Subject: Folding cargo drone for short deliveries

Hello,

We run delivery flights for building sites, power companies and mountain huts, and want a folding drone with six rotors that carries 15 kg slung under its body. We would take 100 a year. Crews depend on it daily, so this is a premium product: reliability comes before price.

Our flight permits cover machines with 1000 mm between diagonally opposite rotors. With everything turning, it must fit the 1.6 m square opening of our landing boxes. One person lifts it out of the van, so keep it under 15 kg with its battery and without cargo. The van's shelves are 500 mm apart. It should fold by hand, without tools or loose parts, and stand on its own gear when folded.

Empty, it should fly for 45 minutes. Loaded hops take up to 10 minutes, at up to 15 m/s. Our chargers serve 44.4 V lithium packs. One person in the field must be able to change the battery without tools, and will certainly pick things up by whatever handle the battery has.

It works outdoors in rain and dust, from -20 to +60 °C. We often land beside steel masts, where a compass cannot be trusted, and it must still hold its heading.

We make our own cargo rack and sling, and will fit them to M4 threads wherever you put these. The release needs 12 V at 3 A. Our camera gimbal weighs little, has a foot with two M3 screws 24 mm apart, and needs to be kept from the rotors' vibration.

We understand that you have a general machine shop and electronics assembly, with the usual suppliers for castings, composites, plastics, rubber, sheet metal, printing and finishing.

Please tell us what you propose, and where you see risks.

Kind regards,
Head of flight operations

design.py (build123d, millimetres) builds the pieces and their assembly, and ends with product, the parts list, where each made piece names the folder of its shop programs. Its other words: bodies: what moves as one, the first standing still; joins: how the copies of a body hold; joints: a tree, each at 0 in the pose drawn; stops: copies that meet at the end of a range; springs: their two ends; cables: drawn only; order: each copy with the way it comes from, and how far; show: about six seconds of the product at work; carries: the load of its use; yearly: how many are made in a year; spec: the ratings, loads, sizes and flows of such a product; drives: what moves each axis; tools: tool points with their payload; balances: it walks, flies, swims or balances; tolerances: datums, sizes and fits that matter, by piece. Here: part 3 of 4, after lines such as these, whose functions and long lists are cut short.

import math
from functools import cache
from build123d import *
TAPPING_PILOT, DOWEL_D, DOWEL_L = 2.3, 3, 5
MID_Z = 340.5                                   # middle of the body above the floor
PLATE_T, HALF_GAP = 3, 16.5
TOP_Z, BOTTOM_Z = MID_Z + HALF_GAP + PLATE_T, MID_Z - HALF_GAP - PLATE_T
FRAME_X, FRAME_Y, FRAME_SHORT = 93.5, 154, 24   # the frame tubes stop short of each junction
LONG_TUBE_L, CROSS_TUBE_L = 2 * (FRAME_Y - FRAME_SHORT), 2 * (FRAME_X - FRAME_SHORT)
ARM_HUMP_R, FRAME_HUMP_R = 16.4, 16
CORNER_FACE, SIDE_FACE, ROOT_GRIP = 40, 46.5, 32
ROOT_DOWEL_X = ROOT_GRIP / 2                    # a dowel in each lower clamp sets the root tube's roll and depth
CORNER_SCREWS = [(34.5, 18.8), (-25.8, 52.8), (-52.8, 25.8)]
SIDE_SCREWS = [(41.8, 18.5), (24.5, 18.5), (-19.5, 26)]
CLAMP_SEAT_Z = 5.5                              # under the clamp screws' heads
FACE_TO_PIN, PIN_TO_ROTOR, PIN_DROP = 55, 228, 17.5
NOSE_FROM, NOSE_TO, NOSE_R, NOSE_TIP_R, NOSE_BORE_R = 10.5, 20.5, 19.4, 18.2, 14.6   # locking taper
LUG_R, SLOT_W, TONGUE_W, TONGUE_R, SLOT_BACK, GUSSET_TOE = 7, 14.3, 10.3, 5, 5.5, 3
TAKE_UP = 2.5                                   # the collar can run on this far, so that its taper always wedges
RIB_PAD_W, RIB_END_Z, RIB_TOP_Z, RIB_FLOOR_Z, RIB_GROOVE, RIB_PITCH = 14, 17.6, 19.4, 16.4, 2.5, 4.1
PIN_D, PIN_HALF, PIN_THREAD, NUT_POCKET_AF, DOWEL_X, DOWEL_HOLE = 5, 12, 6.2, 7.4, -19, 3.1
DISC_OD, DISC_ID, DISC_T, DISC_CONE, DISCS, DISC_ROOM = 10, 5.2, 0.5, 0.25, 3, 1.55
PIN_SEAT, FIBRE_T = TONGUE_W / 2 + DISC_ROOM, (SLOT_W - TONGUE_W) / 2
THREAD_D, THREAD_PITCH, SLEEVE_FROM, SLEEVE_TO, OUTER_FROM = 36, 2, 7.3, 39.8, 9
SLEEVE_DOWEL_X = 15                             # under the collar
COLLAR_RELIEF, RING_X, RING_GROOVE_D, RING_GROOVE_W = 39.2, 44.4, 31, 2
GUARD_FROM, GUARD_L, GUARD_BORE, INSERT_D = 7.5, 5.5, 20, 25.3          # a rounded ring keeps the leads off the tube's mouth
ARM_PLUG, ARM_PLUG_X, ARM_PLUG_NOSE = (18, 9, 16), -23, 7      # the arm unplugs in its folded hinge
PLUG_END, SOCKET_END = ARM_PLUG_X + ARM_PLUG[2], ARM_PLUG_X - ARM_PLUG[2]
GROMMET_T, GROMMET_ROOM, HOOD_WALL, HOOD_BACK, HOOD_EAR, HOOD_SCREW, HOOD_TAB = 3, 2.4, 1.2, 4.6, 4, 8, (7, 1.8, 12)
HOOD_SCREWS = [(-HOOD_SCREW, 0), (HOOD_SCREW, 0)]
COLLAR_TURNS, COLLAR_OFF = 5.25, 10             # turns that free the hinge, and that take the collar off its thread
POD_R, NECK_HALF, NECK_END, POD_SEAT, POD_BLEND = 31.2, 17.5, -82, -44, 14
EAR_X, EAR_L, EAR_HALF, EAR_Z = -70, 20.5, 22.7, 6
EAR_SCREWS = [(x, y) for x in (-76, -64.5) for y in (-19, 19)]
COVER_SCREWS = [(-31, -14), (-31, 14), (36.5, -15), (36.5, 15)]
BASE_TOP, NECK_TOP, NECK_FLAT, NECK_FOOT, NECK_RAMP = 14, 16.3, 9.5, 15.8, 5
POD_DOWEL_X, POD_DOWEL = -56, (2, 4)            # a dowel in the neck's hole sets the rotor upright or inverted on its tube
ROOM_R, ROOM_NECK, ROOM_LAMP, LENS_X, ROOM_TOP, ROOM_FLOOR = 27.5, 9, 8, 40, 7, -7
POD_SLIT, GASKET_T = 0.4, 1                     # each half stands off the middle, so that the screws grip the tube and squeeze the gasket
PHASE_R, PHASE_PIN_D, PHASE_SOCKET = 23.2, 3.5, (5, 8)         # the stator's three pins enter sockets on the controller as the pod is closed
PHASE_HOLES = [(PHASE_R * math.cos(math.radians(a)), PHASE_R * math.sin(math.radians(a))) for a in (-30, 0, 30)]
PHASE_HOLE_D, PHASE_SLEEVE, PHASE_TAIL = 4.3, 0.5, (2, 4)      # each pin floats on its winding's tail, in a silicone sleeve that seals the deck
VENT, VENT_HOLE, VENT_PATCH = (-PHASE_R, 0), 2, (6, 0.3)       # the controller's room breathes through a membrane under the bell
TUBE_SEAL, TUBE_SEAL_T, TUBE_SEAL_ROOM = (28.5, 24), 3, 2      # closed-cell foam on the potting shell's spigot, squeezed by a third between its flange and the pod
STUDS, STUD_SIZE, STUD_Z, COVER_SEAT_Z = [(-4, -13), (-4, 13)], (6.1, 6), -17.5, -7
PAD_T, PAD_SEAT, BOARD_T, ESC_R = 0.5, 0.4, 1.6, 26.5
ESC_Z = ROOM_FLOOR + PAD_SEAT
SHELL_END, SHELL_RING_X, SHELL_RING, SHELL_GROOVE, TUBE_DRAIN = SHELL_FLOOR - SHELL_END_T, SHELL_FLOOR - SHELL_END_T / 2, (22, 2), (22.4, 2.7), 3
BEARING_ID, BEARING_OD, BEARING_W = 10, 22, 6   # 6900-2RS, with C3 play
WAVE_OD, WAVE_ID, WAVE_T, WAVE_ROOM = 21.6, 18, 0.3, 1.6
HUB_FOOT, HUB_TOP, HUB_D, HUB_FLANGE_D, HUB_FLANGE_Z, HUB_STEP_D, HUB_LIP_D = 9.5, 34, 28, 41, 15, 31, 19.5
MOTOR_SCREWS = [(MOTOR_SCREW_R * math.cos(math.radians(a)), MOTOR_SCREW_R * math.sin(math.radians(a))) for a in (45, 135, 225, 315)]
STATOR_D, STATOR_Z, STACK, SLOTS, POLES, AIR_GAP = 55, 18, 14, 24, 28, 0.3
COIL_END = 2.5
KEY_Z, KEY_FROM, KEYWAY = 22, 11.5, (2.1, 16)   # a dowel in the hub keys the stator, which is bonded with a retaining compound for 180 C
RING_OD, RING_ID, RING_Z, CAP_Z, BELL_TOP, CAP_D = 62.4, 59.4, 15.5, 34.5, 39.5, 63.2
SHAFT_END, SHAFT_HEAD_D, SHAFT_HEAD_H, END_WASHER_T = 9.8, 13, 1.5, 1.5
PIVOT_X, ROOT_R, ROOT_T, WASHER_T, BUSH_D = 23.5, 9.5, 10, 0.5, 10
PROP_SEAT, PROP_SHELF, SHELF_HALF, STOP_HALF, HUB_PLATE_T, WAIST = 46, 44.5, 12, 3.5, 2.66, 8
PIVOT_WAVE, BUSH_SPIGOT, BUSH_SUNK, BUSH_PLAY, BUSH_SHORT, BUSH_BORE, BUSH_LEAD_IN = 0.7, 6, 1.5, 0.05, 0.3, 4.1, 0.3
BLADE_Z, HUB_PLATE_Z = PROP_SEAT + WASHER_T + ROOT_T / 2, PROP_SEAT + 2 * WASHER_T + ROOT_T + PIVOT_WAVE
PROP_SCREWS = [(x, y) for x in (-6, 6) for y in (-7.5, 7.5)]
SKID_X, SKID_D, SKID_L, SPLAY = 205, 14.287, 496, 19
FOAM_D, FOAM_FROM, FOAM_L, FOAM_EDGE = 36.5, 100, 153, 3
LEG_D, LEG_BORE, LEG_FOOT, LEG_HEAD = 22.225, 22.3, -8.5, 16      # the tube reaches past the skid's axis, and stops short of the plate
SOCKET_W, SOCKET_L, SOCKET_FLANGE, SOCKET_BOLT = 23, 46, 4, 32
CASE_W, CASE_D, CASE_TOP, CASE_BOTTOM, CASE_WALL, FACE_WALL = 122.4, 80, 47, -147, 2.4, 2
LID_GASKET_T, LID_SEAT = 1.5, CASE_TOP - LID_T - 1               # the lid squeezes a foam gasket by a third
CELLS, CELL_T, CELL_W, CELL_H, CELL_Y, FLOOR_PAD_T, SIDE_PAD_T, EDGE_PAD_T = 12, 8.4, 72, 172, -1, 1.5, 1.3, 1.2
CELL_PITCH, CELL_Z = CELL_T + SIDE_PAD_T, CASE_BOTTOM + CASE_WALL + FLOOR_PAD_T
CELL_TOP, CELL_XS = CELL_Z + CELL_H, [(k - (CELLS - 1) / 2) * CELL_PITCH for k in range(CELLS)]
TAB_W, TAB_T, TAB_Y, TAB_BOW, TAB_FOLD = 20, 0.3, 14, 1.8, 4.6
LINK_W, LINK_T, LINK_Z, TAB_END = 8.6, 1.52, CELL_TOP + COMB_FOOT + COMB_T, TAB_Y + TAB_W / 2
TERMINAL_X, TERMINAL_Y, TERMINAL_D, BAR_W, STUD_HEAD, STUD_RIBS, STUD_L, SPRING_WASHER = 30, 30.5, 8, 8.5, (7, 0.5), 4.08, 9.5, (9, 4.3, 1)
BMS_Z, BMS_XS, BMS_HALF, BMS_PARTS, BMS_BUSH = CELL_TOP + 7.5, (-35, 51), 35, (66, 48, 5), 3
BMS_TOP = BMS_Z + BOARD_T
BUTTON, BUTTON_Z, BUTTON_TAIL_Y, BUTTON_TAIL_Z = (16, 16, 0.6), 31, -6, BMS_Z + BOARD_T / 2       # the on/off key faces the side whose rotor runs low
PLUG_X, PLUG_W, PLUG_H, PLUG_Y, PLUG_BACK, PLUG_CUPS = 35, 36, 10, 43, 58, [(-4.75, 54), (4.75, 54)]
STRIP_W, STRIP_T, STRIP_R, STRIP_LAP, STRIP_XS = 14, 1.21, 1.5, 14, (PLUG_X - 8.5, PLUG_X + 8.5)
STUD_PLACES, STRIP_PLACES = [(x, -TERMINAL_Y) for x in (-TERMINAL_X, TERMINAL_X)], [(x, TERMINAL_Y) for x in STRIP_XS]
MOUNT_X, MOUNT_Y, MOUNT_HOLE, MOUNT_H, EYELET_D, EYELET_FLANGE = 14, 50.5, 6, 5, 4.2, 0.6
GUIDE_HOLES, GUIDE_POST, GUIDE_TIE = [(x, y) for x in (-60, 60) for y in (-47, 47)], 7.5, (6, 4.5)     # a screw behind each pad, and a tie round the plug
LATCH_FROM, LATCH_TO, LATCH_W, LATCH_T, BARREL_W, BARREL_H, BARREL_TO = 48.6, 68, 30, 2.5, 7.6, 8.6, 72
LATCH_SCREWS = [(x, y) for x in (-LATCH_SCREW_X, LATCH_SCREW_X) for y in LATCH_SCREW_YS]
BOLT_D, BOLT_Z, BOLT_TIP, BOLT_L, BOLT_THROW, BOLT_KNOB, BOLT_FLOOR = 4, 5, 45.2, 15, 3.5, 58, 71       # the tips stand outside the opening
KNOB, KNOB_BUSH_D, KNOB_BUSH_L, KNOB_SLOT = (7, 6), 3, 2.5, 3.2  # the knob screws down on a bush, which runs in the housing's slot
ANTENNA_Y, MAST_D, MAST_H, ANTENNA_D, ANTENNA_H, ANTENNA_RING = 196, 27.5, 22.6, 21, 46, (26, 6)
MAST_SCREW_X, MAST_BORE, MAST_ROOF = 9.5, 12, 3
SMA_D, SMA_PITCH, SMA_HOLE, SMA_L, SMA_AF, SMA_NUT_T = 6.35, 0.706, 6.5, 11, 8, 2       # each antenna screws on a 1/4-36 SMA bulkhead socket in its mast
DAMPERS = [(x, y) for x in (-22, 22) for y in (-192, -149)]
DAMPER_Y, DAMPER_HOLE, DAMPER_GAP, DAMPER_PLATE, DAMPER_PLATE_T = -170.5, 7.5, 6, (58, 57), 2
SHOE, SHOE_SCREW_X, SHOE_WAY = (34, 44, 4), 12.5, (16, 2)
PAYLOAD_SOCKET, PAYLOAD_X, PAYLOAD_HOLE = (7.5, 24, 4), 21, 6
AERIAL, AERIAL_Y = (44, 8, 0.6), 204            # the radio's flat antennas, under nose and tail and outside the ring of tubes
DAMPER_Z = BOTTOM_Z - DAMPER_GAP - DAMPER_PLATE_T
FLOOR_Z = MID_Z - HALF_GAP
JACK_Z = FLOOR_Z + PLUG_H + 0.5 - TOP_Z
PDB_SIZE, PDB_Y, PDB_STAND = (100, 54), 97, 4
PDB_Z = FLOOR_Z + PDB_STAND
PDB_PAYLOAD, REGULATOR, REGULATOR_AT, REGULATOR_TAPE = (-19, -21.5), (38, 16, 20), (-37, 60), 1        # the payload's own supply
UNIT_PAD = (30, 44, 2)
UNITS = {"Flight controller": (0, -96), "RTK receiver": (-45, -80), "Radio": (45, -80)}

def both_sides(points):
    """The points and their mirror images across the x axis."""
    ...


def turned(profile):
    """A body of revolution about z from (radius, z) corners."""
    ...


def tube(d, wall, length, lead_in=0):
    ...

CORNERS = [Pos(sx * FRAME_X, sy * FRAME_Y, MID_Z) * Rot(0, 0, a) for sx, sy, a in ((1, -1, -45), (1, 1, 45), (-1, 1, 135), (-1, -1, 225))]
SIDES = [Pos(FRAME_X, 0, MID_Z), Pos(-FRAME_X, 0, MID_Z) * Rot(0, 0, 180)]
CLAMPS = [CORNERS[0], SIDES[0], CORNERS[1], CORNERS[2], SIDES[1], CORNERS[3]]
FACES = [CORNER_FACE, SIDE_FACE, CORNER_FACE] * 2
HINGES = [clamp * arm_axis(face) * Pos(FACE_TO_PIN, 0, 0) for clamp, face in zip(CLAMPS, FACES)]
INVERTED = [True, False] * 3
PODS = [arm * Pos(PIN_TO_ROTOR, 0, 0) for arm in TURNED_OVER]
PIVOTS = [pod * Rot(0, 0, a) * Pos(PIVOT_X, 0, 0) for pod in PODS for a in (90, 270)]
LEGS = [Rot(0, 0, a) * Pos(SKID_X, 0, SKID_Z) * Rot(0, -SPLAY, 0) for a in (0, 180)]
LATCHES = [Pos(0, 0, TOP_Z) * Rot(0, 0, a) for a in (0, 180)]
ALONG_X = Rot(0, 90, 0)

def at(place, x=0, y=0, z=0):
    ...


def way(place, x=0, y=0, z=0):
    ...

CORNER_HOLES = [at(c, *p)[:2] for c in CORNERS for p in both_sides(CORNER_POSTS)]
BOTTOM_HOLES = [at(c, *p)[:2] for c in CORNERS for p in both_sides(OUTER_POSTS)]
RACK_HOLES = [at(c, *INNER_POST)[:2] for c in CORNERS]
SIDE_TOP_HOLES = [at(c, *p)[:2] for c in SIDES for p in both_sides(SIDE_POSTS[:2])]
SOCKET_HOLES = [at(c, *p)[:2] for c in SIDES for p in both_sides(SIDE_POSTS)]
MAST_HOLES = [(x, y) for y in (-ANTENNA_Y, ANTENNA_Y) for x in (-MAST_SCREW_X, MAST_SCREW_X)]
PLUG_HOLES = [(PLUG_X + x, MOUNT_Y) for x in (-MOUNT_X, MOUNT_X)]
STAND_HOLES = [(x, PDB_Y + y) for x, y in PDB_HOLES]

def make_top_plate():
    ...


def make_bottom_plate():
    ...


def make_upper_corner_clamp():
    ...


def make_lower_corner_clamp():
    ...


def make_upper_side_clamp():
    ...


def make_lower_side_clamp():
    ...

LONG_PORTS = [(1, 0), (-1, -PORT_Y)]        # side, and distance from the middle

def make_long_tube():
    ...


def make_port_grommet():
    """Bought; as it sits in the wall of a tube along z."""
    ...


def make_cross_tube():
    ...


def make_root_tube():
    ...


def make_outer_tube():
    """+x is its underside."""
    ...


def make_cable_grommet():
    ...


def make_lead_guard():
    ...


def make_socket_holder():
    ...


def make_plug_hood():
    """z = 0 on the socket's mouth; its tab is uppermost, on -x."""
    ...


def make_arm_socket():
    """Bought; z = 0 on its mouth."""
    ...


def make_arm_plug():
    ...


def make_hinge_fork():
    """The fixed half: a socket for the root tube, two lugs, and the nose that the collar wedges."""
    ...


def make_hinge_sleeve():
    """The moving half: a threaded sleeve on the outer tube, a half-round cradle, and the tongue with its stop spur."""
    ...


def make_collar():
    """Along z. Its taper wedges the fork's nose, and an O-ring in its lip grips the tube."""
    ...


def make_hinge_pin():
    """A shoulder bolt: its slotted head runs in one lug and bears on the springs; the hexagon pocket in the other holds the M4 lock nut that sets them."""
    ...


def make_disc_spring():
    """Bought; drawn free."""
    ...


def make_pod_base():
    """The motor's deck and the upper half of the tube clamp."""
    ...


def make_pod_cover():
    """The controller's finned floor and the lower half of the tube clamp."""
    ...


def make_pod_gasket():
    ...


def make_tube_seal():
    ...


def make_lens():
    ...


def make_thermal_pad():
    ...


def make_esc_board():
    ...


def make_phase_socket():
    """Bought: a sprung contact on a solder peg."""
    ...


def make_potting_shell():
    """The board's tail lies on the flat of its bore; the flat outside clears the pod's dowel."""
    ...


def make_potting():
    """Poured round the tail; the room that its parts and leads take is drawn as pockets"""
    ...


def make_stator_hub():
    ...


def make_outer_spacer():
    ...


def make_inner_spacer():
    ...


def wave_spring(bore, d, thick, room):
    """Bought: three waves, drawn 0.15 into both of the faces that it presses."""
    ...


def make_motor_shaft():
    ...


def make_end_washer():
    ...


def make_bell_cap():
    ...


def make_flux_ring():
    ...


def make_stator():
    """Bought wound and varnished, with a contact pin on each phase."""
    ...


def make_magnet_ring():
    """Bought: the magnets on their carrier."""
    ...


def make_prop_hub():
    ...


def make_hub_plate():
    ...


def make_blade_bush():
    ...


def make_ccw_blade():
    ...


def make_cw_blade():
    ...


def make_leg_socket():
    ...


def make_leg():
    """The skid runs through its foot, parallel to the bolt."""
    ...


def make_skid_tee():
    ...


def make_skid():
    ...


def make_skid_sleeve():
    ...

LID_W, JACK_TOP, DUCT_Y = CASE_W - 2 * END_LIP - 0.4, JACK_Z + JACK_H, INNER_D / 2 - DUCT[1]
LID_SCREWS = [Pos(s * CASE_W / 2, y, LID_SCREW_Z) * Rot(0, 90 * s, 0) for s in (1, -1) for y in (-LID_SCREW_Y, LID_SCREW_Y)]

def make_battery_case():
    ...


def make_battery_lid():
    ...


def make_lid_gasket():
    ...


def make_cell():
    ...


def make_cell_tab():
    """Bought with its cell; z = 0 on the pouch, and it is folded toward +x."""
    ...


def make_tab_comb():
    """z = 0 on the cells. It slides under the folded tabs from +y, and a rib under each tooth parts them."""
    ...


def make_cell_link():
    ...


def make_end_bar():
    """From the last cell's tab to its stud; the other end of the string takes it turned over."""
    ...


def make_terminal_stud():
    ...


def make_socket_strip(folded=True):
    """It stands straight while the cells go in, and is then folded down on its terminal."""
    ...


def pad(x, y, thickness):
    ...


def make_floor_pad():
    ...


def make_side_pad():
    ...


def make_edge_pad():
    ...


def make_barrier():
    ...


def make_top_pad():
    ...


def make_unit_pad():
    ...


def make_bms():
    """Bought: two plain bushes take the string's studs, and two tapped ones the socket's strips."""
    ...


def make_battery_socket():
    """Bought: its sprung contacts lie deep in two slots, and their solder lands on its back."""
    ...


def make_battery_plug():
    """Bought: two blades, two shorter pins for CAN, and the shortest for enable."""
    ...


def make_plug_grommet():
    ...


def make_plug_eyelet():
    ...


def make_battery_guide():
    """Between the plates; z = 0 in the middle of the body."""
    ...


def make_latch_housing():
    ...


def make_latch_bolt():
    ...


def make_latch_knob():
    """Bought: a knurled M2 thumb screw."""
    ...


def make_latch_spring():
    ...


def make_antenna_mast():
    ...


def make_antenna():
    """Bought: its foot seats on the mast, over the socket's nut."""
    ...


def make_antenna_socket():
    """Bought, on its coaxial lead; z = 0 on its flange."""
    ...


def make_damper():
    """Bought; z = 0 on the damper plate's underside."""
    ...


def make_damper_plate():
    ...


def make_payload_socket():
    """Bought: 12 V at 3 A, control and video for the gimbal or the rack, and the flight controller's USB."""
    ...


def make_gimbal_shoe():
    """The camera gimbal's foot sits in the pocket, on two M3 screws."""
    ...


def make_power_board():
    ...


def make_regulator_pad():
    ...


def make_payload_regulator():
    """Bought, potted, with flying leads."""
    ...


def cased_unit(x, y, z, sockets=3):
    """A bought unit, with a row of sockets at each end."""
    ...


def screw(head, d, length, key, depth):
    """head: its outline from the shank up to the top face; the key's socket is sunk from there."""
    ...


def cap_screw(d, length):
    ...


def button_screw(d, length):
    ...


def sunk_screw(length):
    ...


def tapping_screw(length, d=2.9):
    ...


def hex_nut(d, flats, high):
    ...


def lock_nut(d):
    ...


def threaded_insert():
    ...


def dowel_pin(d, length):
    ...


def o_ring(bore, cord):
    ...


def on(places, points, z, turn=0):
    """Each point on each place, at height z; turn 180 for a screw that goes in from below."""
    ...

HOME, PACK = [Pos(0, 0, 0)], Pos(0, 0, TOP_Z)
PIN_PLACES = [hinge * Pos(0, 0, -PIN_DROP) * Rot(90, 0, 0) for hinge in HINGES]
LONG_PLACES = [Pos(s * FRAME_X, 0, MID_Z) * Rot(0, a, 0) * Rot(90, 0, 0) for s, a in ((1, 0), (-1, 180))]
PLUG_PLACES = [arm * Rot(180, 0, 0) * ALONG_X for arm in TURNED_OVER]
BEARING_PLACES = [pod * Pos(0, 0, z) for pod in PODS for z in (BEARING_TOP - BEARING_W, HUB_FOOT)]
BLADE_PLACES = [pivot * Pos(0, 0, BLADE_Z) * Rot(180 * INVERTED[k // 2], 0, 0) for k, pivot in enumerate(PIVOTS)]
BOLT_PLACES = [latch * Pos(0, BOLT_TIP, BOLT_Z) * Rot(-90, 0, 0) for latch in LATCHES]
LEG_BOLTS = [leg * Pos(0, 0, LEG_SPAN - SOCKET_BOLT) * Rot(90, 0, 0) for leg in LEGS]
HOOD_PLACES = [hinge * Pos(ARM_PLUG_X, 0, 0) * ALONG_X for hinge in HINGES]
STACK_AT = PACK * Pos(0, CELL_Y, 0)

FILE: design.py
# The links of the rear row (1) join cells 1 and 2, 3 and 4 and so on; those of the front row (-1) join the pairs between, and the end bars lie there
LINKS = [(row, k) for row, first in ((1, 0), (-1, 1)) for k in range(first, CELLS - 1, 2)]

TABS = [(row, k, (row, k) in LINKS or k == 0) for k in range(CELLS) for row in (1, -1)]          # and whether it is folded toward +x
END_BARS = [Pos(0, 0, LINK_Z) * Rot(0, 0, 180), Pos(0, 0, LINK_Z + LINK_T) * Rot(180, 0, 0)]

if __name__ == "__main__":
    upper_corner, lower_corner, upper_side, lower_side = make_upper_corner_clamp(), make_lower_corner_clamp(), make_upper_side_clamp(), make_lower_side_clamp()
    long_tube, cross_tube, root_tube, outer_tube = make_long_tube(), make_cross_tube(), make_root_tube(), make_outer_tube()
    fork, sleeve, collar, pin, nut, ring, dowel = make_hinge_fork(), make_hinge_sleeve(), make_collar(), make_hinge_pin(), lock_nut(4), o_ring(28, 1.5), dowel_pin(DOWEL_D, DOWEL_L)
    disc, fibre, pod_dowel, port_grommet = make_disc_spring(), tube(DISC_OD, (DISC_OD - DISC_ID) / 2, FIBRE_T), dowel_pin(*POD_DOWEL), make_port_grommet()
    guard, holder, arm_socket, arm_plug, phase_socket = make_lead_guard(), make_socket_holder(), make_arm_socket(), make_arm_plug(), make_phase_socket()
    base, cover, gasket, lens, thermal_pad, esc = make_pod_base(), make_pod_cover(), make_pod_gasket(), make_lens(), make_thermal_pad(), make_esc_board()
    hub, stator, magnets, flux_ring, cap, shaft = make_stator_hub(), make_stator(), make_magnet_ring(), make_flux_ring(), make_bell_cap(), make_motor_shaft()
    outer_spacer, inner_spacer, end_washer, bearing_spring = make_outer_spacer(), make_inner_spacer(), make_end_washer(), wave_spring(WAVE_ID, WAVE_OD, WAVE_T, WAVE_ROOM)
    outer_ring, inner_ring = tube(BEARING_OD, 4, BEARING_W), tube(13.8, 1.9, BEARING_W)
    prop_hub, hub_plate, bush, washer, ccw, cw = make_prop_hub(), make_hub_plate(), make_blade_bush(), tube(18, (18 - BUSH_D) / 2, WASHER_T), make_ccw_blade(), make_cw_blade()
    socket, leg, tee, skid, foam, set_screw = make_leg_socket(), make_leg(), make_skid_tee(), make_skid(), make_skid_sleeve(), screw([(2.5, 0)], 5, 6, 2.5, 2.3)
    cell, side_pad, insert, housing, bolt, spring, tapping = make_cell(), make_side_pad(), threaded_insert(), make_latch_housing(), make_latch_bolt(), make_latch_spring(), tapping_screw(13)
    mast, antenna, damper, unit_pad, spacer = make_antenna_mast(), make_antenna(), make_damper(), make_unit_pad(), tube(6, 1.4, PDB_STAND)
    knob, knob_bush, plug_grommet, eyelet, wave_washer, aerial = make_latch_knob(), tube(KNOB_BUSH_D, 0.45, KNOB_BUSH_L), make_plug_grommet(), make_plug_eyelet(), wave_spring(10.3, 17.5, 0.15, PIVOT_WAVE), pad(*AERIAL)
    board_nut, grommet, tube_seal, phase_sleeve = lock_nut(3), make_cable_grommet(), make_tube_seal(), tube(PHASE_PIN_D + 2 * PHASE_SLEEVE, PHASE_SLEEVE, STATOR_Z - COIL_END - ROOM_TOP)
    hood, hood_screw, shell, potting, shell_ring, vent = make_plug_hood(), tapping_screw(13, 2.2), make_potting_shell(), make_potting(), o_ring(*SHELL_RING), turned([(0, 0), (VENT_PATCH[0] / 2, 0), (VENT_PATCH[0] / 2, -VENT_PATCH[1]), (0, -VENT_PATCH[1])])
    tab, comb, link, end_bar, stud, strip, edge_pad = make_cell_tab(), make_tab_comb(), make_cell_link(), make_end_bar(), make_terminal_stud(), make_socket_strip(), make_edge_pad()
    spring_washer, antenna_socket = tube(SPRING_WASHER[0], (SPRING_WASHER[0] - SPRING_WASHER[1]) / 2, SPRING_WASHER[2]), make_antenna_socket()
    assembly = Compound(children=[
        Pos(0, 0, BOTTOM_Z) * make_bottom_plate(),  # Bottom plate-1
        Pos(0, 0, TOP_Z - PLATE_T) * make_top_plate(),  # Top plate-1
        *[c * lower_corner for c in CORNERS],  # Lower corner clamp
        *[c * upper_corner for c in CORNERS],  # Upper corner clamp
        *[c * lower_side for c in SIDES],  # Lower side clamp
        *[c * upper_side for c in SIDES],  # Upper side clamp
        *[p * Pos(0, 0, -LONG_TUBE_L / 2) * long_tube for p in LONG_PLACES],  # Long tube
        *[p * Pos(0, 0, z) * Rot(0, 0, 90 - 90 * side) * port_grommet for p in LONG_PLACES for side, z in LONG_PORTS],  # Port grommet
        *[c * Pos(face - ROOT_DOWEL_X, 0, -ARM_HUMP_R) * dowel for c, face in zip(CLAMPS, FACES)],  # Clamp dowel
        *[Pos(-CROSS_TUBE_L / 2, y, MID_Z) * ALONG_X * cross_tube for y in (-FRAME_Y, FRAME_Y)],  # Cross tube
        *[p * cap_screw(3, 12) for p in on(CORNERS, both_sides(CORNER_SCREWS), CLAMP_SEAT_Z) + on(SIDES, both_sides(SIDE_SCREWS), CLAMP_SEAT_Z)],  # Clamp screw, thread lock
        *[p * sunk_screw(8) for p in on(HOME, CORNER_HOLES + SIDE_TOP_HOLES, TOP_Z)],  # Top screw, thread lock
        *[p * button_screw(3, 8) for p in on(HOME, BOTTOM_HOLES, BOTTOM_Z, 180)],  # Bottom screw, thread lock
        *[p * button_screw(4, 8) for p in on(HOME, RACK_HOLES, BOTTOM_Z, 180)],  # Rack screw, thread lock
        *[h * Pos(-FACE_TO_PIN - ROOT_GRIP, 0, 0) * ALONG_X * root_tube for h in HINGES],  # Root tube
        *[h * fork for h in HINGES],  # Hinge fork
        *[h * Pos(DOWEL_X, 0, RIB_FLOOR_Z - DOWEL_L) * dowel for h in HINGES],  # Fork dowel
        *[p * Pos(0, 0, SOCKET_END) * holder for p in PLUG_PLACES],  # Socket holder
        *[p * Pos(0, 0, ARM_PLUG_X) * arm_socket for p in PLUG_PLACES],  # Arm socket
        *[p * Pos(0, 0, ARM_PLUG_X) * arm_plug for p in PLUG_PLACES],  # Arm plug
        *[p * Pos(0, 0, PLUG_END + (GROMMET_ROOM - GROMMET_T) / 2) * grommet for p in PLUG_PLACES],  # Cable grommet
        *[p * hood for p in HOOD_PLACES],  # Plug hood
        *[p * hood_screw for p in on(HOOD_PLACES, HOOD_SCREWS, HOOD_EAR)],  # Hood screw
        *[p * pin for p in PIN_PLACES],  # Hinge pin
        *[p * Pos(0, 0, -SLOT_W / 2) * fibre for p in PIN_PLACES],  # Hinge washer
        *[p * Pos(0, 0, TONGUE_W / 2 + (DISC_ROOM - DISC_CONE - DISCS * DISC_T) / 2 + k * DISC_T) * disc for p in PIN_PLACES for k in range(DISCS)],  # Disc spring
        *[p * Rot(180, 0, 0) * Pos(0, 0, PIN_HALF) * nut for p in PIN_PLACES],  # Pin nut
        *[h * sleeve for h in HINGES],  # Hinge sleeve
        *[h * Pos(OUTER_FROM, 0, 0) * ALONG_X * outer_tube for h in HINGES],  # Outer tube
        *[h * Pos(SLEEVE_DOWEL_X, 0, 0.1 - THREAD_D / 2) * dowel for h in HINGES],  # Sleeve dowel
        *[h * Pos(GUARD_FROM, 0, 0) * ALONG_X * guard for h in HINGES],  # Lead guard
        *[h * ALONG_X * collar for h in HINGES],  # Collar
        *[h * Pos(RING_X, 0, 0) * ALONG_X * ring for h in HINGES],  # Collar ring
        *[p * shell for p in PODS],  # Potting shell
        *[p * potting for p in PODS],  # Potting
        *[p * Pos(SHELL_RING_X, 0, 0) * ALONG_X * shell_ring for p in PODS],  # Shell ring
        *[p * base for p in PODS],  # Pod base
        *[p * vent for p in on(PODS, [VENT], ROOM_TOP)],  # Pod vent
        *[p * Pos(POD_DOWEL_X, 0, NECK_TOP - 0.5 - POD_DOWEL[1]) * pod_dowel for p in PODS],  # Pod dowel
        *[p * cover for p in PODS],  # Pod cover
        *[p * Pos(0, 0, -GASKET_T / 2) * gasket for p in PODS],  # Pod gasket
        *[p * Pos(POD_SEAT - (TUBE_SEAL_ROOM + TUBE_SEAL_T) / 2, 0, 0) * ALONG_X * tube_seal for p in PODS],  # Tube seal
        *[p * phase_sleeve for p in on(PODS, PHASE_HOLES, ROOM_TOP)],  # Phase sleeve
        *[p * lens for p in PODS],  # Lens
        *[p * Pos(0, 0, ROOM_FLOOR) * thermal_pad for p in PODS],  # Thermal pad
        *[p * Pos(0, 0, ESC_Z) * esc for p in PODS],  # ESC board
        *[p * phase_socket for p in on(PODS, PHASE_HOLES, ESC_Z + BOARD_T)],  # Phase socket
        *[p * button_screw(3, 6) for p in on(PODS, STUDS, ESC_Z + BOARD_T)],  # ESC screw, thread lock
        *[p * cap_screw(3, 12) for p in on(PODS, EAR_SCREWS, EAR_Z)],  # Ear screw, thread lock
        *[p * cap_screw(3, 12) for p in on(PODS, COVER_SCREWS, COVER_SEAT_Z, 180)],  # Cover screw, thread lock
        *[p * hub for p in PODS],  # Stator hub
        *[p * Pos(-KEY_FROM, 0, KEY_Z) * Rot(0, -90, 0) * pod_dowel for p in PODS],  # Stator key
        *[p * button_screw(3, 8) for p in on(PODS, MOTOR_SCREWS, ROOM_TOP, 180)],  # Motor screw, thread lock
        *[p * Pos(0, 0, STATOR_Z) * stator for p in PODS],  # Stator
        *[p * outer_ring for p in BEARING_PLACES],  # Bearing outer ring
        *[p * inner_ring for p in BEARING_PLACES],  # Bearing inner ring
        *[p * Pos(0, 0, HUB_FOOT + BEARING_W + WAVE_ROOM) * outer_spacer for p in PODS],  # Outer spacer
        *[p * Pos(0, 0, HUB_FOOT + BEARING_W + WAVE_ROOM / 2) * bearing_spring for p in PODS],  # Bearing spring
        *[p * Pos(0, 0, HUB_FOOT + BEARING_W) * inner_spacer for p in PODS],  # Inner spacer
        *[p * shaft for p in PODS],  # Motor shaft
        *[p * Pos(0, 0, HUB_FOOT - END_WASHER_T) * end_washer for p in PODS],  # End washer
        *[p * button_screw(4, 10) for p in on(PODS, [(0, 0)], HUB_FOOT - END_WASHER_T, 180)],  # Shaft screw, thread lock
        *[p * cap for p in PODS],  # Bell cap
        *[p * Pos(0, 0, RING_Z) * flux_ring for p in PODS],  # Flux ring
        *[p * Pos(0, 0, STATOR_Z) * magnets for p in PODS],  # Rotor magnets
        *[p * prop_hub for p in PODS],  # Prop hub
        *[p * cap_screw(3, 10) for p in on(PODS, PROP_SCREWS, PROP_SHELF)],  # Hub screw, thread lock
        *[p * Pos(0, 0, HUB_PLATE_Z) * hub_plate for p in PODS],  # Hub plate
        *[p * Pos(0, 0, PROP_SEAT - BUSH_SUNK) * bush for p in PIVOTS],  # Blade bush
        *[p * Pos(0, 0, z) * washer for p in PIVOTS for z in (PROP_SEAT, BLADE_Z + ROOT_T / 2)],  # Friction washer
        *[p * Pos(0, 0, HUB_PLATE_Z - PIVOT_WAVE / 2) * wave_washer for p in PIVOTS],  # Wave washer
        *[p * Pos(0, 0, HUB_PLATE_Z + HUB_PLATE_T) * button_screw(4, 20) for p in PIVOTS],  # Pivot screw, thread lock
        *[p * cw for k, p in enumerate(BLADE_PLACES) if INVERTED[k // 2]],  # CW propeller blade
        *[p * ccw for k, p in enumerate(BLADE_PLACES) if not INVERTED[k // 2]],  # CCW propeller blade
        *[c * Pos(0, 0, BOTTOM_Z - MID_Z) * socket for c in SIDES],  # Leg socket
        *[p * cap_screw(3, 12) for p in on(HOME, SOCKET_HOLES, BOTTOM_Z - SOCKET_FLANGE, 180)],  # Socket screw, thread lock
        *[p * Pos(0, 0, LEG_FOOT) * leg for p in LEGS],  # Leg
        *[p * Pos(0, 0, LEG_D / 2) * cap_screw(4, 30) for p in LEG_BOLTS],  # Leg bolt
        *[p * Rot(180, 0, 0) * Pos(0, 0, LEG_D / 2) * nut for p in LEG_BOLTS],  # Leg nut
        *[p * tee for p in LEGS],  # Skid tee
        *[p * Pos(0, 0, -SKID_D / 2 - 6) * Rot(180, 0, 0) * set_screw for p in LEGS],  # Skid screw, thread lock
        *[p * Rot(90, 0, 0) * Pos(0, 0, -SKID_L / 2) * skid for p in LEGS],  # Skid
        *[p * Rot(a, 0, 0) * Pos(0, 0, FOAM_FROM) * foam for p in LEGS for a in (90, -90)],  # Skid sleeve
        Pos(0, 0, MID_Z) * make_battery_guide(),  # Battery guide-1
        *[p * tapping for p in on(HOME, GUIDE_HOLES, BOTTOM_Z, 180)],  # Guide screw
        Pos(PLUG_X, 0, FLOOR_Z) * make_battery_plug(),  # Battery plug-1
        *[p * plug_grommet for p in on(HOME, PLUG_HOLES, FLOOR_Z)],  # Plug grommet
        *[p * eyelet for p in on(HOME, PLUG_HOLES, FLOOR_Z)],  # Plug eyelet
        *[p * board_nut for p in on(HOME, PLUG_HOLES, FLOOR_Z + MOUNT_H + EYELET_FLANGE)],  # Connector nut
        *[p * button_screw(3, 16) for p in on(HOME, PLUG_HOLES, BOTTOM_Z, 180)],  # Connector screw, thread lock
        *[p * housing for p in LATCHES],  # Latch housing
        *[p * tapping for p in on(LATCHES, LATCH_SCREWS, LATCH_T)],  # Latch screw
        *[p * bolt for p in BOLT_PLACES],  # Latch bolt
        *[p * Pos(0, 0, BOLT_L) * spring for p in BOLT_PLACES],  # Latch spring
        *[p * Pos(0, BOLT_KNOB, BOLT_Z + BOLT_D / 2) * knob_bush for p in LATCHES],  # Knob bush
        *[p * Pos(0, BOLT_KNOB, BOLT_Z + BOLT_D / 2 + KNOB_BUSH_L) * knob for p in LATCHES],  # Latch knob, thread lock
        PACK * make_battery_case(),  # Battery case-1
        PACK * make_battery_lid(),  # Battery lid-1
        PACK * Pos(0, 0, LID_SEAT) * make_lid_gasket(),  # Lid gasket-1
        PACK * Pos(-CASE_W / 2, 0, BUTTON_Z) * Rot(0, -90, 0) * pad(*BUTTON),  # Battery key-1
        *[PACK * p * Pos(0, 0, -CASE_WALL - 0.2) * insert for p in LID_SCREWS],  # Lid insert
        *[PACK * p * sunk_screw(8) for p in LID_SCREWS],  # Lid screw, thread lock
        STACK_AT * Pos(0, 0, CELL_Z - FLOOR_PAD_T) * make_floor_pad(),  # Floor pad-1
        *[STACK_AT * Pos((k - CELLS / 2) * CELL_PITCH - SIDE_PAD_T / 2, 0, CELL_Z + CELL_H / 2) * ALONG_X * side_pad for k in range(CELLS + 1)],  # Side pad
        *[STACK_AT * Pos(0, s * CELL_W / 2, CELL_Z + CELL_H / 2) * Rot(-90 * s, 0, 0) * edge_pad for s in (1, -1)],  # Edge pad
        PACK * Pos(0, DUCT_Y, CELL_Z + CELL_H / 2) * Rot(90, 0, 0) * make_barrier(),  # Barrier-1
        *[STACK_AT * Pos(x, 0, CELL_Z) * Rot(0, 0, 180 * (k % 2)) * cell for k, x in enumerate(CELL_XS)],  # Cell
        *[STACK_AT * Pos(CELL_XS[k], row * TAB_Y, CELL_TOP) * Rot(0, 0, 0 if forward else 180) * tab for row, k, forward in TABS],  # Cell tab
        *[STACK_AT * Pos(0, 0, CELL_TOP) * Rot(0, 0, a) * comb for a in (0, 180)],  # Tab comb
        *[STACK_AT * Pos(CELL_XS[k] + CELL_PITCH / 2, row * TAB_Y, LINK_Z) * link for row, k in LINKS],  # Cell link
        *[STACK_AT * p * end_bar for p in END_BARS],  # End bar
        *[p * stud for p in on([STACK_AT], STUD_PLACES, LINK_Z)],  # Terminal stud
        STACK_AT * Pos(0, 0, BMS_Z) * make_bms(),  # Battery management board-1
        *[p * spring_washer for p in on([STACK_AT], STUD_PLACES, BMS_TOP) + on([STACK_AT], STRIP_PLACES, BMS_TOP + STRIP_T)],  # Terminal spring washer
        *[p * hex_nut(4, 7, 3.2) for p in on([STACK_AT], STUD_PLACES, BMS_TOP + SPRING_WASHER[2])],  # Terminal nut
        *[p * button_screw(4, 6) for p in on([STACK_AT], STRIP_PLACES, BMS_TOP + STRIP_T + SPRING_WASHER[2])],  # Terminal screw
        STACK_AT * Pos(0, 0, BMS_Z + BMS_PARTS[2]) * make_top_pad(),  # Top pad-1
        *[PACK * Pos(x, 0, 0) * strip for x in STRIP_XS],  # Socket strip
        PACK * Pos(PLUG_X, 0, JACK_Z) * make_battery_socket(),  # Battery socket-1
        *[Pos(0, y, TOP_Z) * mast for y in (-ANTENNA_Y, ANTENNA_Y)],  # Antenna mast
        *[Pos(0, y, TOP_Z + MAST_H - MAST_ROOF) * antenna_socket for y in (-ANTENNA_Y, ANTENNA_Y)],  # Antenna socket
        *[Pos(0, y, TOP_Z + MAST_H) * hex_nut(SMA_D, SMA_AF, SMA_NUT_T) for y in (-ANTENNA_Y, ANTENNA_Y)],  # Socket nut, thread lock
        *[Pos(0, y, TOP_Z + MAST_H) * antenna for y in (-ANTENNA_Y, ANTENNA_Y)],  # GNSS antenna
        *[p * button_screw(3, 8) for p in on(HOME, MAST_HOLES, TOP_Z - PLATE_T, 180)],  # Mast screw, thread lock
        *[p * damper for p in on(HOME, DAMPERS, DAMPER_Z)],  # Damper
        Pos(0, DAMPER_Y, DAMPER_Z) * make_damper_plate(),  # Damper plate-1
        Pos(0, DAMPER_Y, DAMPER_Z) * make_gimbal_shoe(),  # Gimbal shoe-1
        Pos(PAYLOAD_X, DAMPER_Y, DAMPER_Z) * make_payload_socket(),  # Payload socket-1
        *[Pos(0, y, BOTTOM_Z - AERIAL[2]) * aerial for y in (-AERIAL_Y, AERIAL_Y)],  # Radio antenna
        *[Pos(x, DAMPER_Y, DAMPER_Z + DAMPER_PLATE_T) * button_screw(3, 6) for x in (-SHOE_SCREW_X, SHOE_SCREW_X)],  # Shoe screw, thread lock
        Pos(0, PDB_Y, PDB_Z) * make_power_board(),  # Power board-1
        *[p * spacer for p in on(HOME, STAND_HOLES, FLOOR_Z)],  # Board spacer
        *[p * cap_screw(3, 16) for p in on(HOME, STAND_HOLES, BOTTOM_Z, 180)],  # Board screw
        *[p * board_nut for p in on(HOME, STAND_HOLES, PDB_Z + BOARD_T)],  # Board nut
        *[p * unit_pad for p in on(HOME, UNITS.values(), FLOOR_Z)],  # Unit pad
        Pos(*UNITS["Flight controller"], FLOOR_Z + UNIT_PAD[2]) * cased_unit(38, 50, 16, 4),  # Flight controller-1
        Pos(*UNITS["RTK receiver"], FLOOR_Z + UNIT_PAD[2]) * cased_unit(31.5, 48.5, 9.3),  # RTK receiver-1
        Pos(*UNITS["Radio"], FLOOR_Z + UNIT_PAD[2]) * cased_unit(32, 48, 14),  # Radio-1
        Pos(*REGULATOR_AT, FLOOR_Z) * make_regulator_pad(),  # Regulator pad-1
        Pos(*REGULATOR_AT, FLOOR_Z + REGULATOR_TAPE) * make_payload_regulator(),  # Payload regulator-1
    ])


# ---------------------------------------------------------------- the product
ARMS = range(1, 7)
ARM_NAMES = ["front left", "left", "rear left", "rear right", "right", "front right"]
LOWER_CLAMPS = [f"Lower {kind} clamp-{k}" for kind, k in (("corner", 1), ("side", 1), ("corner", 2), ("corner", 3), ("side", 2), ("corner", 4))]
FOLD_END = [90, 85.7, 90, 90, 77.6, 90]            # the side arms fold until they lie against the landing gear
FOLD_STOPS = {2: ["Pod cover-2", "Skid tee-1"], 5: ["Hub plate-5", "Leg-2"]}
BLADE_SWING = {False: [-121, 123], True: [-123, 121]}           # of a CCW and a CW blade, against the hub's post
BLADE_STOWED = (88, -88)                        # an upright rotor's blades lie back along its arm before it folds
UNSCREWED, BATTERY_LIFT = 360 * COLLAR_TURNS, 170

BLACK, CARBON, NYLON = "#363638 anodised aluminium", "#48494b plastic", "#38383a plastic"


def copies(name, index, count=1):
    """The count copies of a piece that belong to arm, leg or latch number index."""
    return [f"{name}-{(index - 1) * count + k + 1}" for k in range(count)]


def every(name, count):
    return copies(name, 1, count)


def blade(k):
    """Blade number k, 1 to 12."""
    arm = (k - 1) // 2
    return f"{'CW' if INVERTED[arm] else 'CCW'} propeller blade-{arm // 2 * 2 + (k - 1) % 2 + 1}"


def stowed(*arms):
    return {f"blade pivot {2 * i - 1 + k}": angle for i in arms if not INVERTED[i - 1] for k, angle in enumerate(BLADE_STOWED)}


def made(name, material, finish, **more):
    return {name: {"folder": name.lower().replace(" propeller", "").replace(" ", "_"), "material": material, "finish": finish, **more}}


def bought(name, what, **more):
    return {name: {"bought": what, **more}}


def thread(male, d, pitch, start, end):
    return {"male": male, "d": d, "pitch": pitch, "from": list(start), "to": list(end)}


AL, AL7, LAMINATE, STAINLESS, HARD, BLADE = "aluminium 6061-T6", "aluminium 7075-T6", "phenolic laminate", "stainless steel 303", "stainless steel 420", "PPS-GF40"
DARK = {"finish": "blackened steel"}
MOTOR = "frameless sensorless brushless outrunner motor 55 x 14, 24 slots, 28 poles, 170 rpm/V, 44.4 V, 2700 W peak"
CELL = "semi-solid lithium pouch cell 3.7 V 22 Ah"
ARM_CONNECTOR, PACK_CONNECTOR = "keyed connector with crimped contacts, 2 poles of 60 A and 2 signal poles", "blade battery connector 200 A and 400 A peak, with 3 signal poles"
PIECES = {
    **made("Bottom plate", LAMINATE, CARBON), **made("Top plate", LAMINATE, CARBON), **made("Damper plate", LAMINATE, CARBON),
    **made("Lower corner clamp", AL, BLACK), **made("Upper corner clamp", AL, BLACK), **made("Lower side clamp", AL, BLACK), **made("Upper side clamp", AL, BLACK),
    **made("Long tube", AL7, BLACK), **made("Cross tube", AL7, BLACK), **made("Root tube", AL7, BLACK), **made("Outer tube", AL7, BLACK),
    **made("Hinge fork", AL, BLACK), **made("Hinge pin", HARD, "stainless steel"),
    **made("Hinge sleeve", AL7, BLACK, threads=[thread(True, THREAD_D, THREAD_PITCH, (SLEEVE_TO, 0, 0), (NOSE_TO, 0, 0))]),
    **made("Collar", AL, BLACK, threads=[thread(False, THREAD_D, THREAD_PITCH, (0, 0, NOSE_TO + TAKE_UP), (0, 0, COLLAR_RELIEF))]),
    **made("Pod base", AL, BLACK), **made("Pod cover", AL, BLACK), **made("Pod gasket", "rubber EPDM", "black rubber"), **made("Lens", "acrylic", "#c4c6c8 translucent plastic"),
    **made("Tube seal", "foam", "black rubber"), **bought("Phase sleeve", "silicone sleeve 3.5 x 4.5 x 8.5", material="silicone", finish="black rubber"),
    **made("Cable grommet", "rubber EPDM", "black rubber"), **made("Thermal pad", "silicone", "grey rubber"), **made("ESC board", "FR4", "green"), **made("Power board", "FR4", "green"),
    **made("Lead guard", "PA12", NYLON), **made("Socket holder", "PA12", NYLON), **made("Lid gasket", "foam", "#303032 plastic"),
    **made("Plug hood", "PA12", NYLON), **made("Potting shell", "PA12", NYLON), **made("Tab comb", "PA12", NYLON), **made("Barrier", LAMINATE, "brown plastic"),
    **made("Cell link", "copper", "nickel"), **made("End bar", "copper", "nickel"), **made("Socket strip", "copper", "tin", set=True),
    **made("Edge pad", "foam", "grey foam"), **made("Regulator pad", "foam", "grey foam"),
    **made("Stator hub", AL, "aluminium"), **made("Outer spacer", AL, "aluminium"), **made("Inner spacer", STAINLESS, "stainless steel"),
    **made("Motor shaft", STAINLESS, "stainless steel"), **made("End washer", STAINLESS, "stainless steel"),
    **made("Bell cap", AL, BLACK), **made("Flux ring", "mild steel S235", "#363638 paint"),
    **made("Prop hub", AL7, BLACK), **made("Hub plate", AL7, BLACK), **made("Blade bush", HARD, "stainless steel"),
    **made("CW propeller blade", BLADE, "#58585a plastic"), **made("CCW propeller blade", BLADE, "#58585a plastic"),
    **made("Leg socket", AL, BLACK), **made("Leg", AL7, BLACK), **made("Skid tee", AL, BLACK), **made("Skid", AL7, BLACK), **made("Skid sleeve", "foam", "#545456 plastic"),
    **made("Battery guide", "PA12", NYLON), **made("Battery case", "PA12", NYLON), **made("Battery lid", "PA12", NYLON),
    **made("Floor pad", "foam", "grey foam"), **made("Side pad", "foam", "grey foam"), **made("Top pad", "foam", "grey foam"), **made("Unit pad", "foam", "grey foam"),
    **made("Latch housing", AL, BLACK), **made("Latch bolt", STAINLESS, "stainless steel"), **made("Latch spring", "stainless steel 304", "stainless steel"),
    **made("Antenna mast", AL, BLACK), **made("Gimbal shoe", AL, BLACK),
    **bought("Clamp screw, thread lock", "ISO4762 M3x12"), **bought("Ear screw, thread lock", "ISO4762 M3x12", **DARK), **bought("Cover screw, thread lock", "ISO4762 M3x12", **DARK),
    **bought("Socket screw, thread lock", "ISO4762 M3x12", **DARK), **bought("Board screw", "ISO4762 M3x16", **DARK), **bought("Hub screw, thread lock", "ISO4762 M3x10", **DARK),
    **bought("Top screw, thread lock", "ISO10642 M3x8", **DARK), **bought("Lid screw, thread lock", "ISO10642 M3x8", **DARK),
    **bought("Bottom screw, thread lock", "ISO7380 M3x8", **DARK), **bought("Motor screw, thread lock", "ISO7380 M3x8"), **bought("Connector screw, thread lock", "ISO7380 M3x16", **DARK),
    **bought("Mast screw, thread lock", "ISO7380 M3x8"), **bought("ESC screw, thread lock", "ISO7380 M3x6"), **bought("Shoe screw, thread lock", "ISO7380 M3x6", **DARK),
    **bought("Shaft screw, thread lock", "ISO7380 M4x10"), **bought("Pivot screw, thread lock", "ISO7380 M4x20", **DARK),
    **bought("Rack screw, thread lock", "ISO7380 M4x8", **DARK), **bought("Leg bolt", "ISO4762 M4x30", **DARK), **bought("Leg nut", "ISO10511 M4"), **bought("Pin nut", "ISO10511 M4", **DARK), **bought("Board nut", "ISO10511 M3"),
    **bought("Skid screw, thread lock", "ISO4026 M5x6", **DARK), **bought("Connector nut", "ISO10511 M3"),
    **bought("Latch knob, thread lock", "knurled thumb screw M2 x 6, head 7 x 6", material=STAINLESS, threads=[thread(True, 2, 0.4, (0, 0, 0), (0, 0, -6))], **DARK),
    **bought("Guide screw", "TAPPING 2.9x13", **DARK), **bought("Latch screw", "TAPPING 2.9x13", **DARK), **bought("Lid insert", "INSERT M3x4"),
    **bought("Fork dowel", "ISO2338 3x5", **DARK), **bought("Clamp dowel", "ISO2338 3x5"), **bought("Sleeve dowel", "ISO2338 3x5"), **bought("Pod dowel", "ISO2338 2x4", **DARK),
    **bought("Collar ring", "ORING 28x1.5", material="rubber NBR"),
    **bought("Shell ring", "ORING 22x2", material="rubber EPDM"), **bought("Stator key", "ISO2338 2x4"), **bought("Hood screw", "TAPPING 2.2x13"),
    **bought("Potting", "two-part polyurethane potting compound, soft from -50 to 130 C", material="polyurethane", finish="grey rubber"),
    **bought("Pod vent", "self-adhesive vent 6 mm: a membrane on a polyester carrier", material="PET", finish="white plastic"),
    **bought("Terminal screw", "ISO7380 M4x6"), **bought("Terminal nut", "ISO4032 M4"),
    **bought("Terminal spring washer", "conical spring washer DIN 6796, 4.3 x 9 x 1, pressed flat", material="spring steel", finish="zinc steel"),
    **bought("Terminal stud", "self-clinching stud M4 x 10", material="steel", finish="zinc steel", threads=[thread(True, 4, 0.7, (0, 0, STUD_L), (0, 0, 2 * LINK_T))]),
    **bought("Antenna socket", "SMA bulkhead socket on a coaxial lead with MMCX plug", material="brass C360", finish="gold", threads=[thread(True, SMA_D, SMA_PITCH, (0, 0, SMA_L), (0, 0, 1))]),
    **bought("Socket nut, thread lock", "SMA panel nut 1/4-36, 8 across flats", material="brass C360", finish="gold", threads=[thread(False, SMA_D, SMA_PITCH, (0, 0, 0), (0, 0, SMA_NUT_T))]),
    **bought("Payload regulator", "potted step-down regulator, 18 to 75 V in, 12 V 3 A out, current-limited and short-circuit proof", material="aluminium", finish="#303032 plastic", grams=22),
    **bought("Disc spring", "disc spring 10 x 5.2 x 0.5, 0.75 high, 325 N", material="stainless spring steel 301", finish="stainless steel", flexible=True),
    **bought("Hinge washer", "fibre friction washer 5.2 x 10 x 2", material=LAMINATE, finish="black plastic"),
    **bought("Wave washer", "wave spring 10.3 x 17.5 x 0.15, 1.3 high, 40 N at 0.7", material="stainless spring steel 301", finish="stainless steel", flexible=True),
    **bought("Bearing spring", "wave spring 18 x 21.6 x 0.3, 2.8 high, 50 N at 1.6", material="stainless spring steel 301", finish="stainless steel", flexible=True),
    **bought("Port grommet", "rubber grommet for a 16 mm hole in a 1.5 mm wall", material="rubber EPDM", finish="black rubber"),
    **bought("Plug grommet", "rubber mounting grommet 4.2 x 6 x 8", material="rubber EPDM", finish="black rubber"),
    **bought("Plug eyelet", "brass flanged eyelet 3.2 x 4.2 x 5", material="brass C360", finish="brass"),
    **bought("Phase socket", "3.5 mm power contact socket 60 A, with a solder peg for a 2.7 mm plated hole", material="brass C360", finish="gold"),
    **bought("Arm socket", f"{ARM_CONNECTOR}, socket", material="PA6", finish="yellow plastic", grams=5),
    **bought("Arm plug", f"{ARM_CONNECTOR}, plug", material="PA6", finish="yellow plastic", grams=5),
    **bought("Bearing outer ring", "BEARING 6900"), **bought("Bearing inner ring", "BEARING 6900"),
    **bought("Friction washer", "acetal thrust washer 10 x 18 x 0.5", material="acetal (POM)", finish="black plastic"),
    **bought("Knob bush", "brass spacer 2.1 x 3 x 2.5", material="brass C360", finish="brass"),
    **bought("Board spacer", "nylon spacer 3.2 x 6 x 4", material="PA6", finish="white plastic"),
    **bought("Stator", MOTOR, material="copper", finish="copper", grams=165),
    **bought("Rotor magnets", MOTOR, material="steel", finish="nickel", grams=32),
    **bought("Cell", CELL, material="aluminium", finish="aluminium", grams=274), **bought("Cell tab", CELL, material="copper", finish="nickel", flexible=True),
    **bought("Battery management board", "12S 44.4 V 22 Ah battery management board, 200 A and 400 A peak, with fuse, protection, on/off stage, pre-charge, balancer, thermistor and CAN", material="FR4", finish="green", grams=70,
             threads=[thread(False, 4, 0.7, (x, y, BOARD_T), (x, y, -BMS_BUSH)) for x, y in STRIP_PLACES]),
    **bought("Battery plug", f"{PACK_CONNECTOR}, plug", material="PA6", finish="yellow plastic", grams=18),
    **bought("Battery socket", f"{PACK_CONNECTOR}, socket", material="PA6", finish="yellow plastic", grams=16),
    **bought("Battery key", "self-adhesive membrane key 16 x 16, with flat tail", material="PET", finish="#303032 plastic", grams=1),
    **bought("Payload socket", "low-profile 12-pole socket with flat leads", material="PA6", finish="#303032 plastic", grams=2),
    **bought("Radio antenna", "self-adhesive flat 2.4 GHz antenna with coaxial lead", material="PET", finish="#303032 plastic", grams=1),
    **bought("GNSS antenna", "helical RTK GNSS antenna with an SMA plug in its foot", material="ASA", finish="#303032 plastic", grams=18,
             threads=[thread(False, SMA_D, SMA_PITCH, (0, 0, SMA_NUT_T + 0.3), (0, 0, SMA_L - MAST_ROOF + 0.5))]),
    **bought("Damper", "rubber gimbal damper ball 13 mm", material="silicone", finish="black rubber", grams=1),
    **bought("Flight controller", "flight controller with triple IMU, barometer and compass, 12 V 3 W", material="ABS", finish="#303032 plastic", grams=45),
    **bought("RTK receiver", "dual-antenna RTK GNSS receiver 5 V 1 W", material="ABS", finish="#303032 plastic", grams=13),
    **bought("Radio", "control and video radio link with two antenna sockets, 12 V 4 W", material="ABS", finish="#303032 plastic", grams=35),
}

ARM_PIECES = {"Hinge sleeve": 1, "Outer tube": 1, "Sleeve dowel": 1, "Lead guard": 1, "Potting shell": 1, "Potting": 1, "Shell ring": 1, "Pod base": 1, "Pod vent": 1, "Pod dowel": 1, "Pod cover": 1, "Pod gasket": 1, "Tube seal": 1,
              "Phase sleeve": 3, "Phase socket": 3, "Lens": 1, "Thermal pad": 1, "ESC board": 1, "ESC screw, thread lock": 2, "Ear screw, thread lock": 4,
              "Cover screw, thread lock": 4, "Stator hub": 1, "Stator key": 1, "Motor screw, thread lock": 4, "Stator": 1, "Bearing outer ring": 2, "Outer spacer": 1, "Bearing spring": 1}
ROTOR_PIECES = {"Bearing inner ring": 2, "Inner spacer": 1, "Motor shaft": 1, "End washer": 1, "Shaft screw, thread lock": 1, "Bell cap": 1, "Flux ring": 1, "Rotor magnets": 1,
                "Prop hub": 1, "Hub screw, thread lock": 4, "Hub plate": 1, "Blade bush": 2, "Friction washer": 4, "Wave washer": 2, "Pivot screw, thread lock": 2}
PACK_PIECES = {"Battery case": 1, "Battery lid": 1, "Lid insert": 4, "Lid screw, thread lock": 4, "Floor pad": 1, "Side pad": CELLS + 1, "Cell": CELLS, "Battery management board": 1, "Top pad": 1,
               "Battery socket": 1, "Lid gasket": 1, "Battery key": 1, "Edge pad": 2, "Barrier": 1, "Cell tab": len(TABS), "Tab comb": 2, "Cell link": len(LINKS), "End bar": 2,
               "Terminal stud": 2, "Terminal nut": 2, "Terminal screw": 2, "Terminal spring washer": 4, "Socket strip": 2}


def gathered(counts, index):
    return [copy for name, count in counts.items() for copy in copies(name, index, count)]


BODIES = {"frame": ["Bottom plate-1"], "battery": gathered(PACK_PIECES, 1)}
JOINTS, STOPS, JOINS = [], [], []
for i, name, hinge, pod, end in zip(ARMS, ARM_NAMES, HINGES, PODS, FOLD_END):
    BODIES |= {f"{name} arm": gathered(ARM_PIECES, i), f"{name} collar": [f"Collar-{i}", f"Collar ring-{i}"], f"{name} propeller": gathered(ROTOR_PIECES, i)}
    JOINTS += [
        {"name": f"fold {i}", "type": "hinge", "on": "frame", "moves": f"{name} arm", "at": at(hinge, z=-PIN_DROP), "axis": way(hinge, y=1), "range": [0, end],
         "after": {f"collar {i}": UNSCREWED, **stowed(i)}, "holds_by": [f"Collar-{i}", f"Hinge fork-{i}"]},
        {"name": f"collar {i}", "type": "screw", "on": f"{name} arm", "moves": f"{name} collar", "at": at(hinge, NOSE_TO), "axis": way(hinge, 1), "pitch": THREAD_PITCH, "range": [0, 360 * COLLAR_OFF],
         "comes_out": True, "holds_by": [f"Collar ring-{i}", f"Outer tube-{i}"]},
        {"name": f"rotor {i}", "type": "hinge", "on": f"{name} arm", "moves": f"{name} propeller", "at": at(pod, z=STATOR_Z), "axis": way(pod, z=1)}]
    STOPS += [{"joint": f"fold {i}", "at": at_, "between": pair} for at_, pair in ((0, [f"Hinge sleeve-{i}", f"Hinge fork-{i}"]), (end, FOLD_STOPS.get(i, [f"Hinge sleeve-{i}", f"Hinge fork-{i}"])))]
    for k in (2 * i - 1, 2 * i):
        BODIES[f"blade {k}"] = [blade(k)]
        JOINTS.append({"name": f"blade pivot {k}", "type": "hinge", "on": f"{name} propeller", "moves": f"blade {k}", "at": at(PIVOTS[k - 1], z=BLADE_Z), "axis": way(BLADE_PLACES[k - 1], z=1),
                       "range": BLADE_SWING[INVERTED[i - 1]], "holds_by": [f"Friction washer-{2 * k}", blade(k)]})
    JOINS += [[f"{a}-{i}", f"{b}-{i}", how] for a, b, how in (
        ("Hinge fork", "Root tube", "glue"), ("Fork dowel", "Hinge fork", "press"), ("Hinge washer", "Hinge fork", "glue"), ("Clamp dowel", "Root tube", "press"),
        ("Socket holder", "Root tube", "glue"), ("Arm socket", "Socket holder", "glue"), ("Arm plug", "Arm socket", "press"),
        ("Hinge sleeve", "Outer tube", "glue"), ("Sleeve dowel", "Hinge sleeve", "press"), ("Lead guard", "Outer tube", "glue"),
        ("Pod base", "Outer tube", "clamp"), ("Pod cover", "Outer tube", "clamp"), ("Pod dowel", "Pod base", "press"), ("Outer spacer", "Stator hub", "glue"),
        ("Potting", "Potting shell", "glue"), ("Potting", "ESC board", "glue"), ("Pod vent", "Pod base", "glue"), ("Stator key", "Stator hub", "press"),
        ("Lens", "Pod cover", "glue"), ("Stator", "Stator hub", "glue"), ("Motor shaft", "Bell cap", "press"), ("Flux ring", "Bell cap", "glue"), ("Rotor magnets", "Flux ring", "glue"))]
    JOINS += [[socket_, f"ESC board-{i}", "solder"] for socket_ in copies("Phase socket", i, 3)] + [[f"Clamp dowel-{i}", LOWER_CLAMPS[i - 1], "press"]]
    JOINS += [[sleeve_, f"Pod base-{i}", "press"] for sleeve_ in copies("Phase sleeve", i, 3)]
for half in ("Lower", "Upper"):
    JOINS += [[f"{half} corner clamp-{c}", tube_, "clamp"] for c, arm, side, end in ((1, 1, 1, 1), (2, 3, 1, 2), (3, 4, 2, 2), (4, 6, 2, 1)) for tube_ in (f"Root tube-{arm}", f"Long tube-{side}", f"Cross tube-{end}")]
    JOINS += [[f"{half} side clamp-{c}", tube_, "clamp"] for c, arm in ((1, 2), (2, 5)) for tube_ in (f"Root tube-{arm}", f"Long tube-{c}")]
for i, latch in enumerate(LATCHES, 1):
    BODIES[f"bolt {i}"] = [f"Latch bolt-{i}", f"Knob bush-{i}", f"Latch knob, thread lock-{i}"]
    JOINTS.append({"name": f"latch {i}", "type": "slide", "on": "frame", "moves": f"bolt {i}", "at": at(latch, 0, BOLT_KNOB, BOLT_Z), "axis": way(latch, y=1), "range": [0, BOLT_THROW]})
    STOPS += [{"joint": f"latch {i}", "at": end, "between": [f"Knob bush-{i}", f"Latch housing-{i}"]} for end in (0, BOLT_THROW)]
    JOINS += [[f"Leg-{i}", f"Leg socket-{i}", "glue"], [f"Leg-{i}", f"Skid tee-{i}", "glue"], [f"Skid-{i}", f"Skid tee-{i}", "glue"], *[[sleeve_, f"Skid-{i}", "glue"] for sleeve_ in copies("Skid sleeve", i, 2)]]
JOINTS.append({"name": "battery", "type": "slide", "on": "frame", "moves": "battery", "at": [0, 0, TOP_Z], "axis": [0, 0, 1], "range": [0, BATTERY_LIFT], "comes_out": True,
               "holds_by": ["Latch bolt-1", "Battery case-1"], "after": {"latch 1": BOLT_THROW, "latch 2": BOLT_THROW}})
STOPS.append({"joint": "battery", "at": 0, "between": ["Battery case-1", "Top plate-1"]})
JOINS += [[f"Cell-{k}", other, "glue"] for k in range(1, CELLS + 1) for other in (f"Side pad-{k}", f"Side pad-{k + 1}", *every("Edge pad", 2))]
LANDS = {(row, k + j): f"Cell link-{n}" for n, (row, k) in enumerate(LINKS, 1) for j in (0, 1)} | {(-1, 0): "End bar-1", (-1, CELLS - 1): "End bar-2"}        # what each tab is welded to
ROW_LANDS = [list(dict.fromkeys(land for (row, _), land in LANDS.items() if row == side)) for side in (1, -1)]
JOINS += [[f"Cell tab-{n}", LANDS[row, k], "weld"] for n, (row, k, _) in enumerate(TABS, 1)] + [[land, f"Tab comb-{n}", "glue"] for n, lands in enumerate(ROW_LANDS, 1) for land in lands]
JOINS += [join for k in (1, 2) for join in ([f"Terminal stud-{k}", f"End bar-{k}", "press"], [f"Socket strip-{k}", "Battery socket-1", "solder"])]
JOINS += [["Barrier-1", "Battery case-1", "glue"], ["Floor pad-1", "Battery case-1", "glue"], ["Top pad-1", "Battery management board-1", "glue"],
          *[[f"{name}-1", "Battery case-1", "glue"] for name in ("Battery socket", "Battery key", "Lid gasket")], *[[insert_, "Battery lid-1", "press"] for insert_ in every("Lid insert", 4)]]
JOINS += [[f"Unit pad-{k}", other, "glue"] for k, unit in enumerate(UNITS, 1) for other in ("Bottom plate-1", f"{unit}-1")]
JOINS += [["Regulator pad-1", other, "glue"] for other in ("Bottom plate-1", "Payload regulator-1")]
JOINS += [["Payload socket-1", "Damper plate-1", "glue"], *[[aerial_, "Bottom plate-1", "glue"] for aerial_ in every("Radio antenna", 2)]]
JOINS += [[grommet_, f"Long tube-{i}", "snap"] for i in (1, 2) for grommet_ in copies("Port grommet", i, 2)] + [[grommet_, "Battery plug-1", "snap"] for grommet_ in every("Plug grommet", 2)]
JOINS += [[damper_, plate, "snap"] for damper_ in every("Damper", 4) for plate in ("Bottom plate-1", "Damper plate-1")]


def put(names, direction=None, travel=30, **more):
    names = [names] if isinstance(names, str) else names
    return {"put": names, **({"from": list(direction), "travel": travel} if direction else {}), **more}


def group(name, *steps):
    return {"group": name, "steps": list(steps)}


def root_steps(i):
    """The fixed half of one arm; it is pressed on its clamp's dowel, which holds it until the clamp is closed."""
    hinge = HINGES[i - 1]
    out, back = way(hinge, 1), way(hinge, -1)
    return [group(f"socket {i}", put(f"Socket holder-{i}"), put(f"Arm socket-{i}", out, 15)),
            group(f"root {i}", put(f"Hinge fork-{i}"), put(f"Hinge washer-{i}", way(hinge, z=-1), 15), put(f"Root tube-{i}", back), put(f"Fork dowel-{i}", way(hinge, z=1), 15), put(f"@socket {i}", back, 80)),
            put(f"@root {i}", path=[[0, 0, 3], list(way(hinge, 2 * ROOT_GRIP))])]
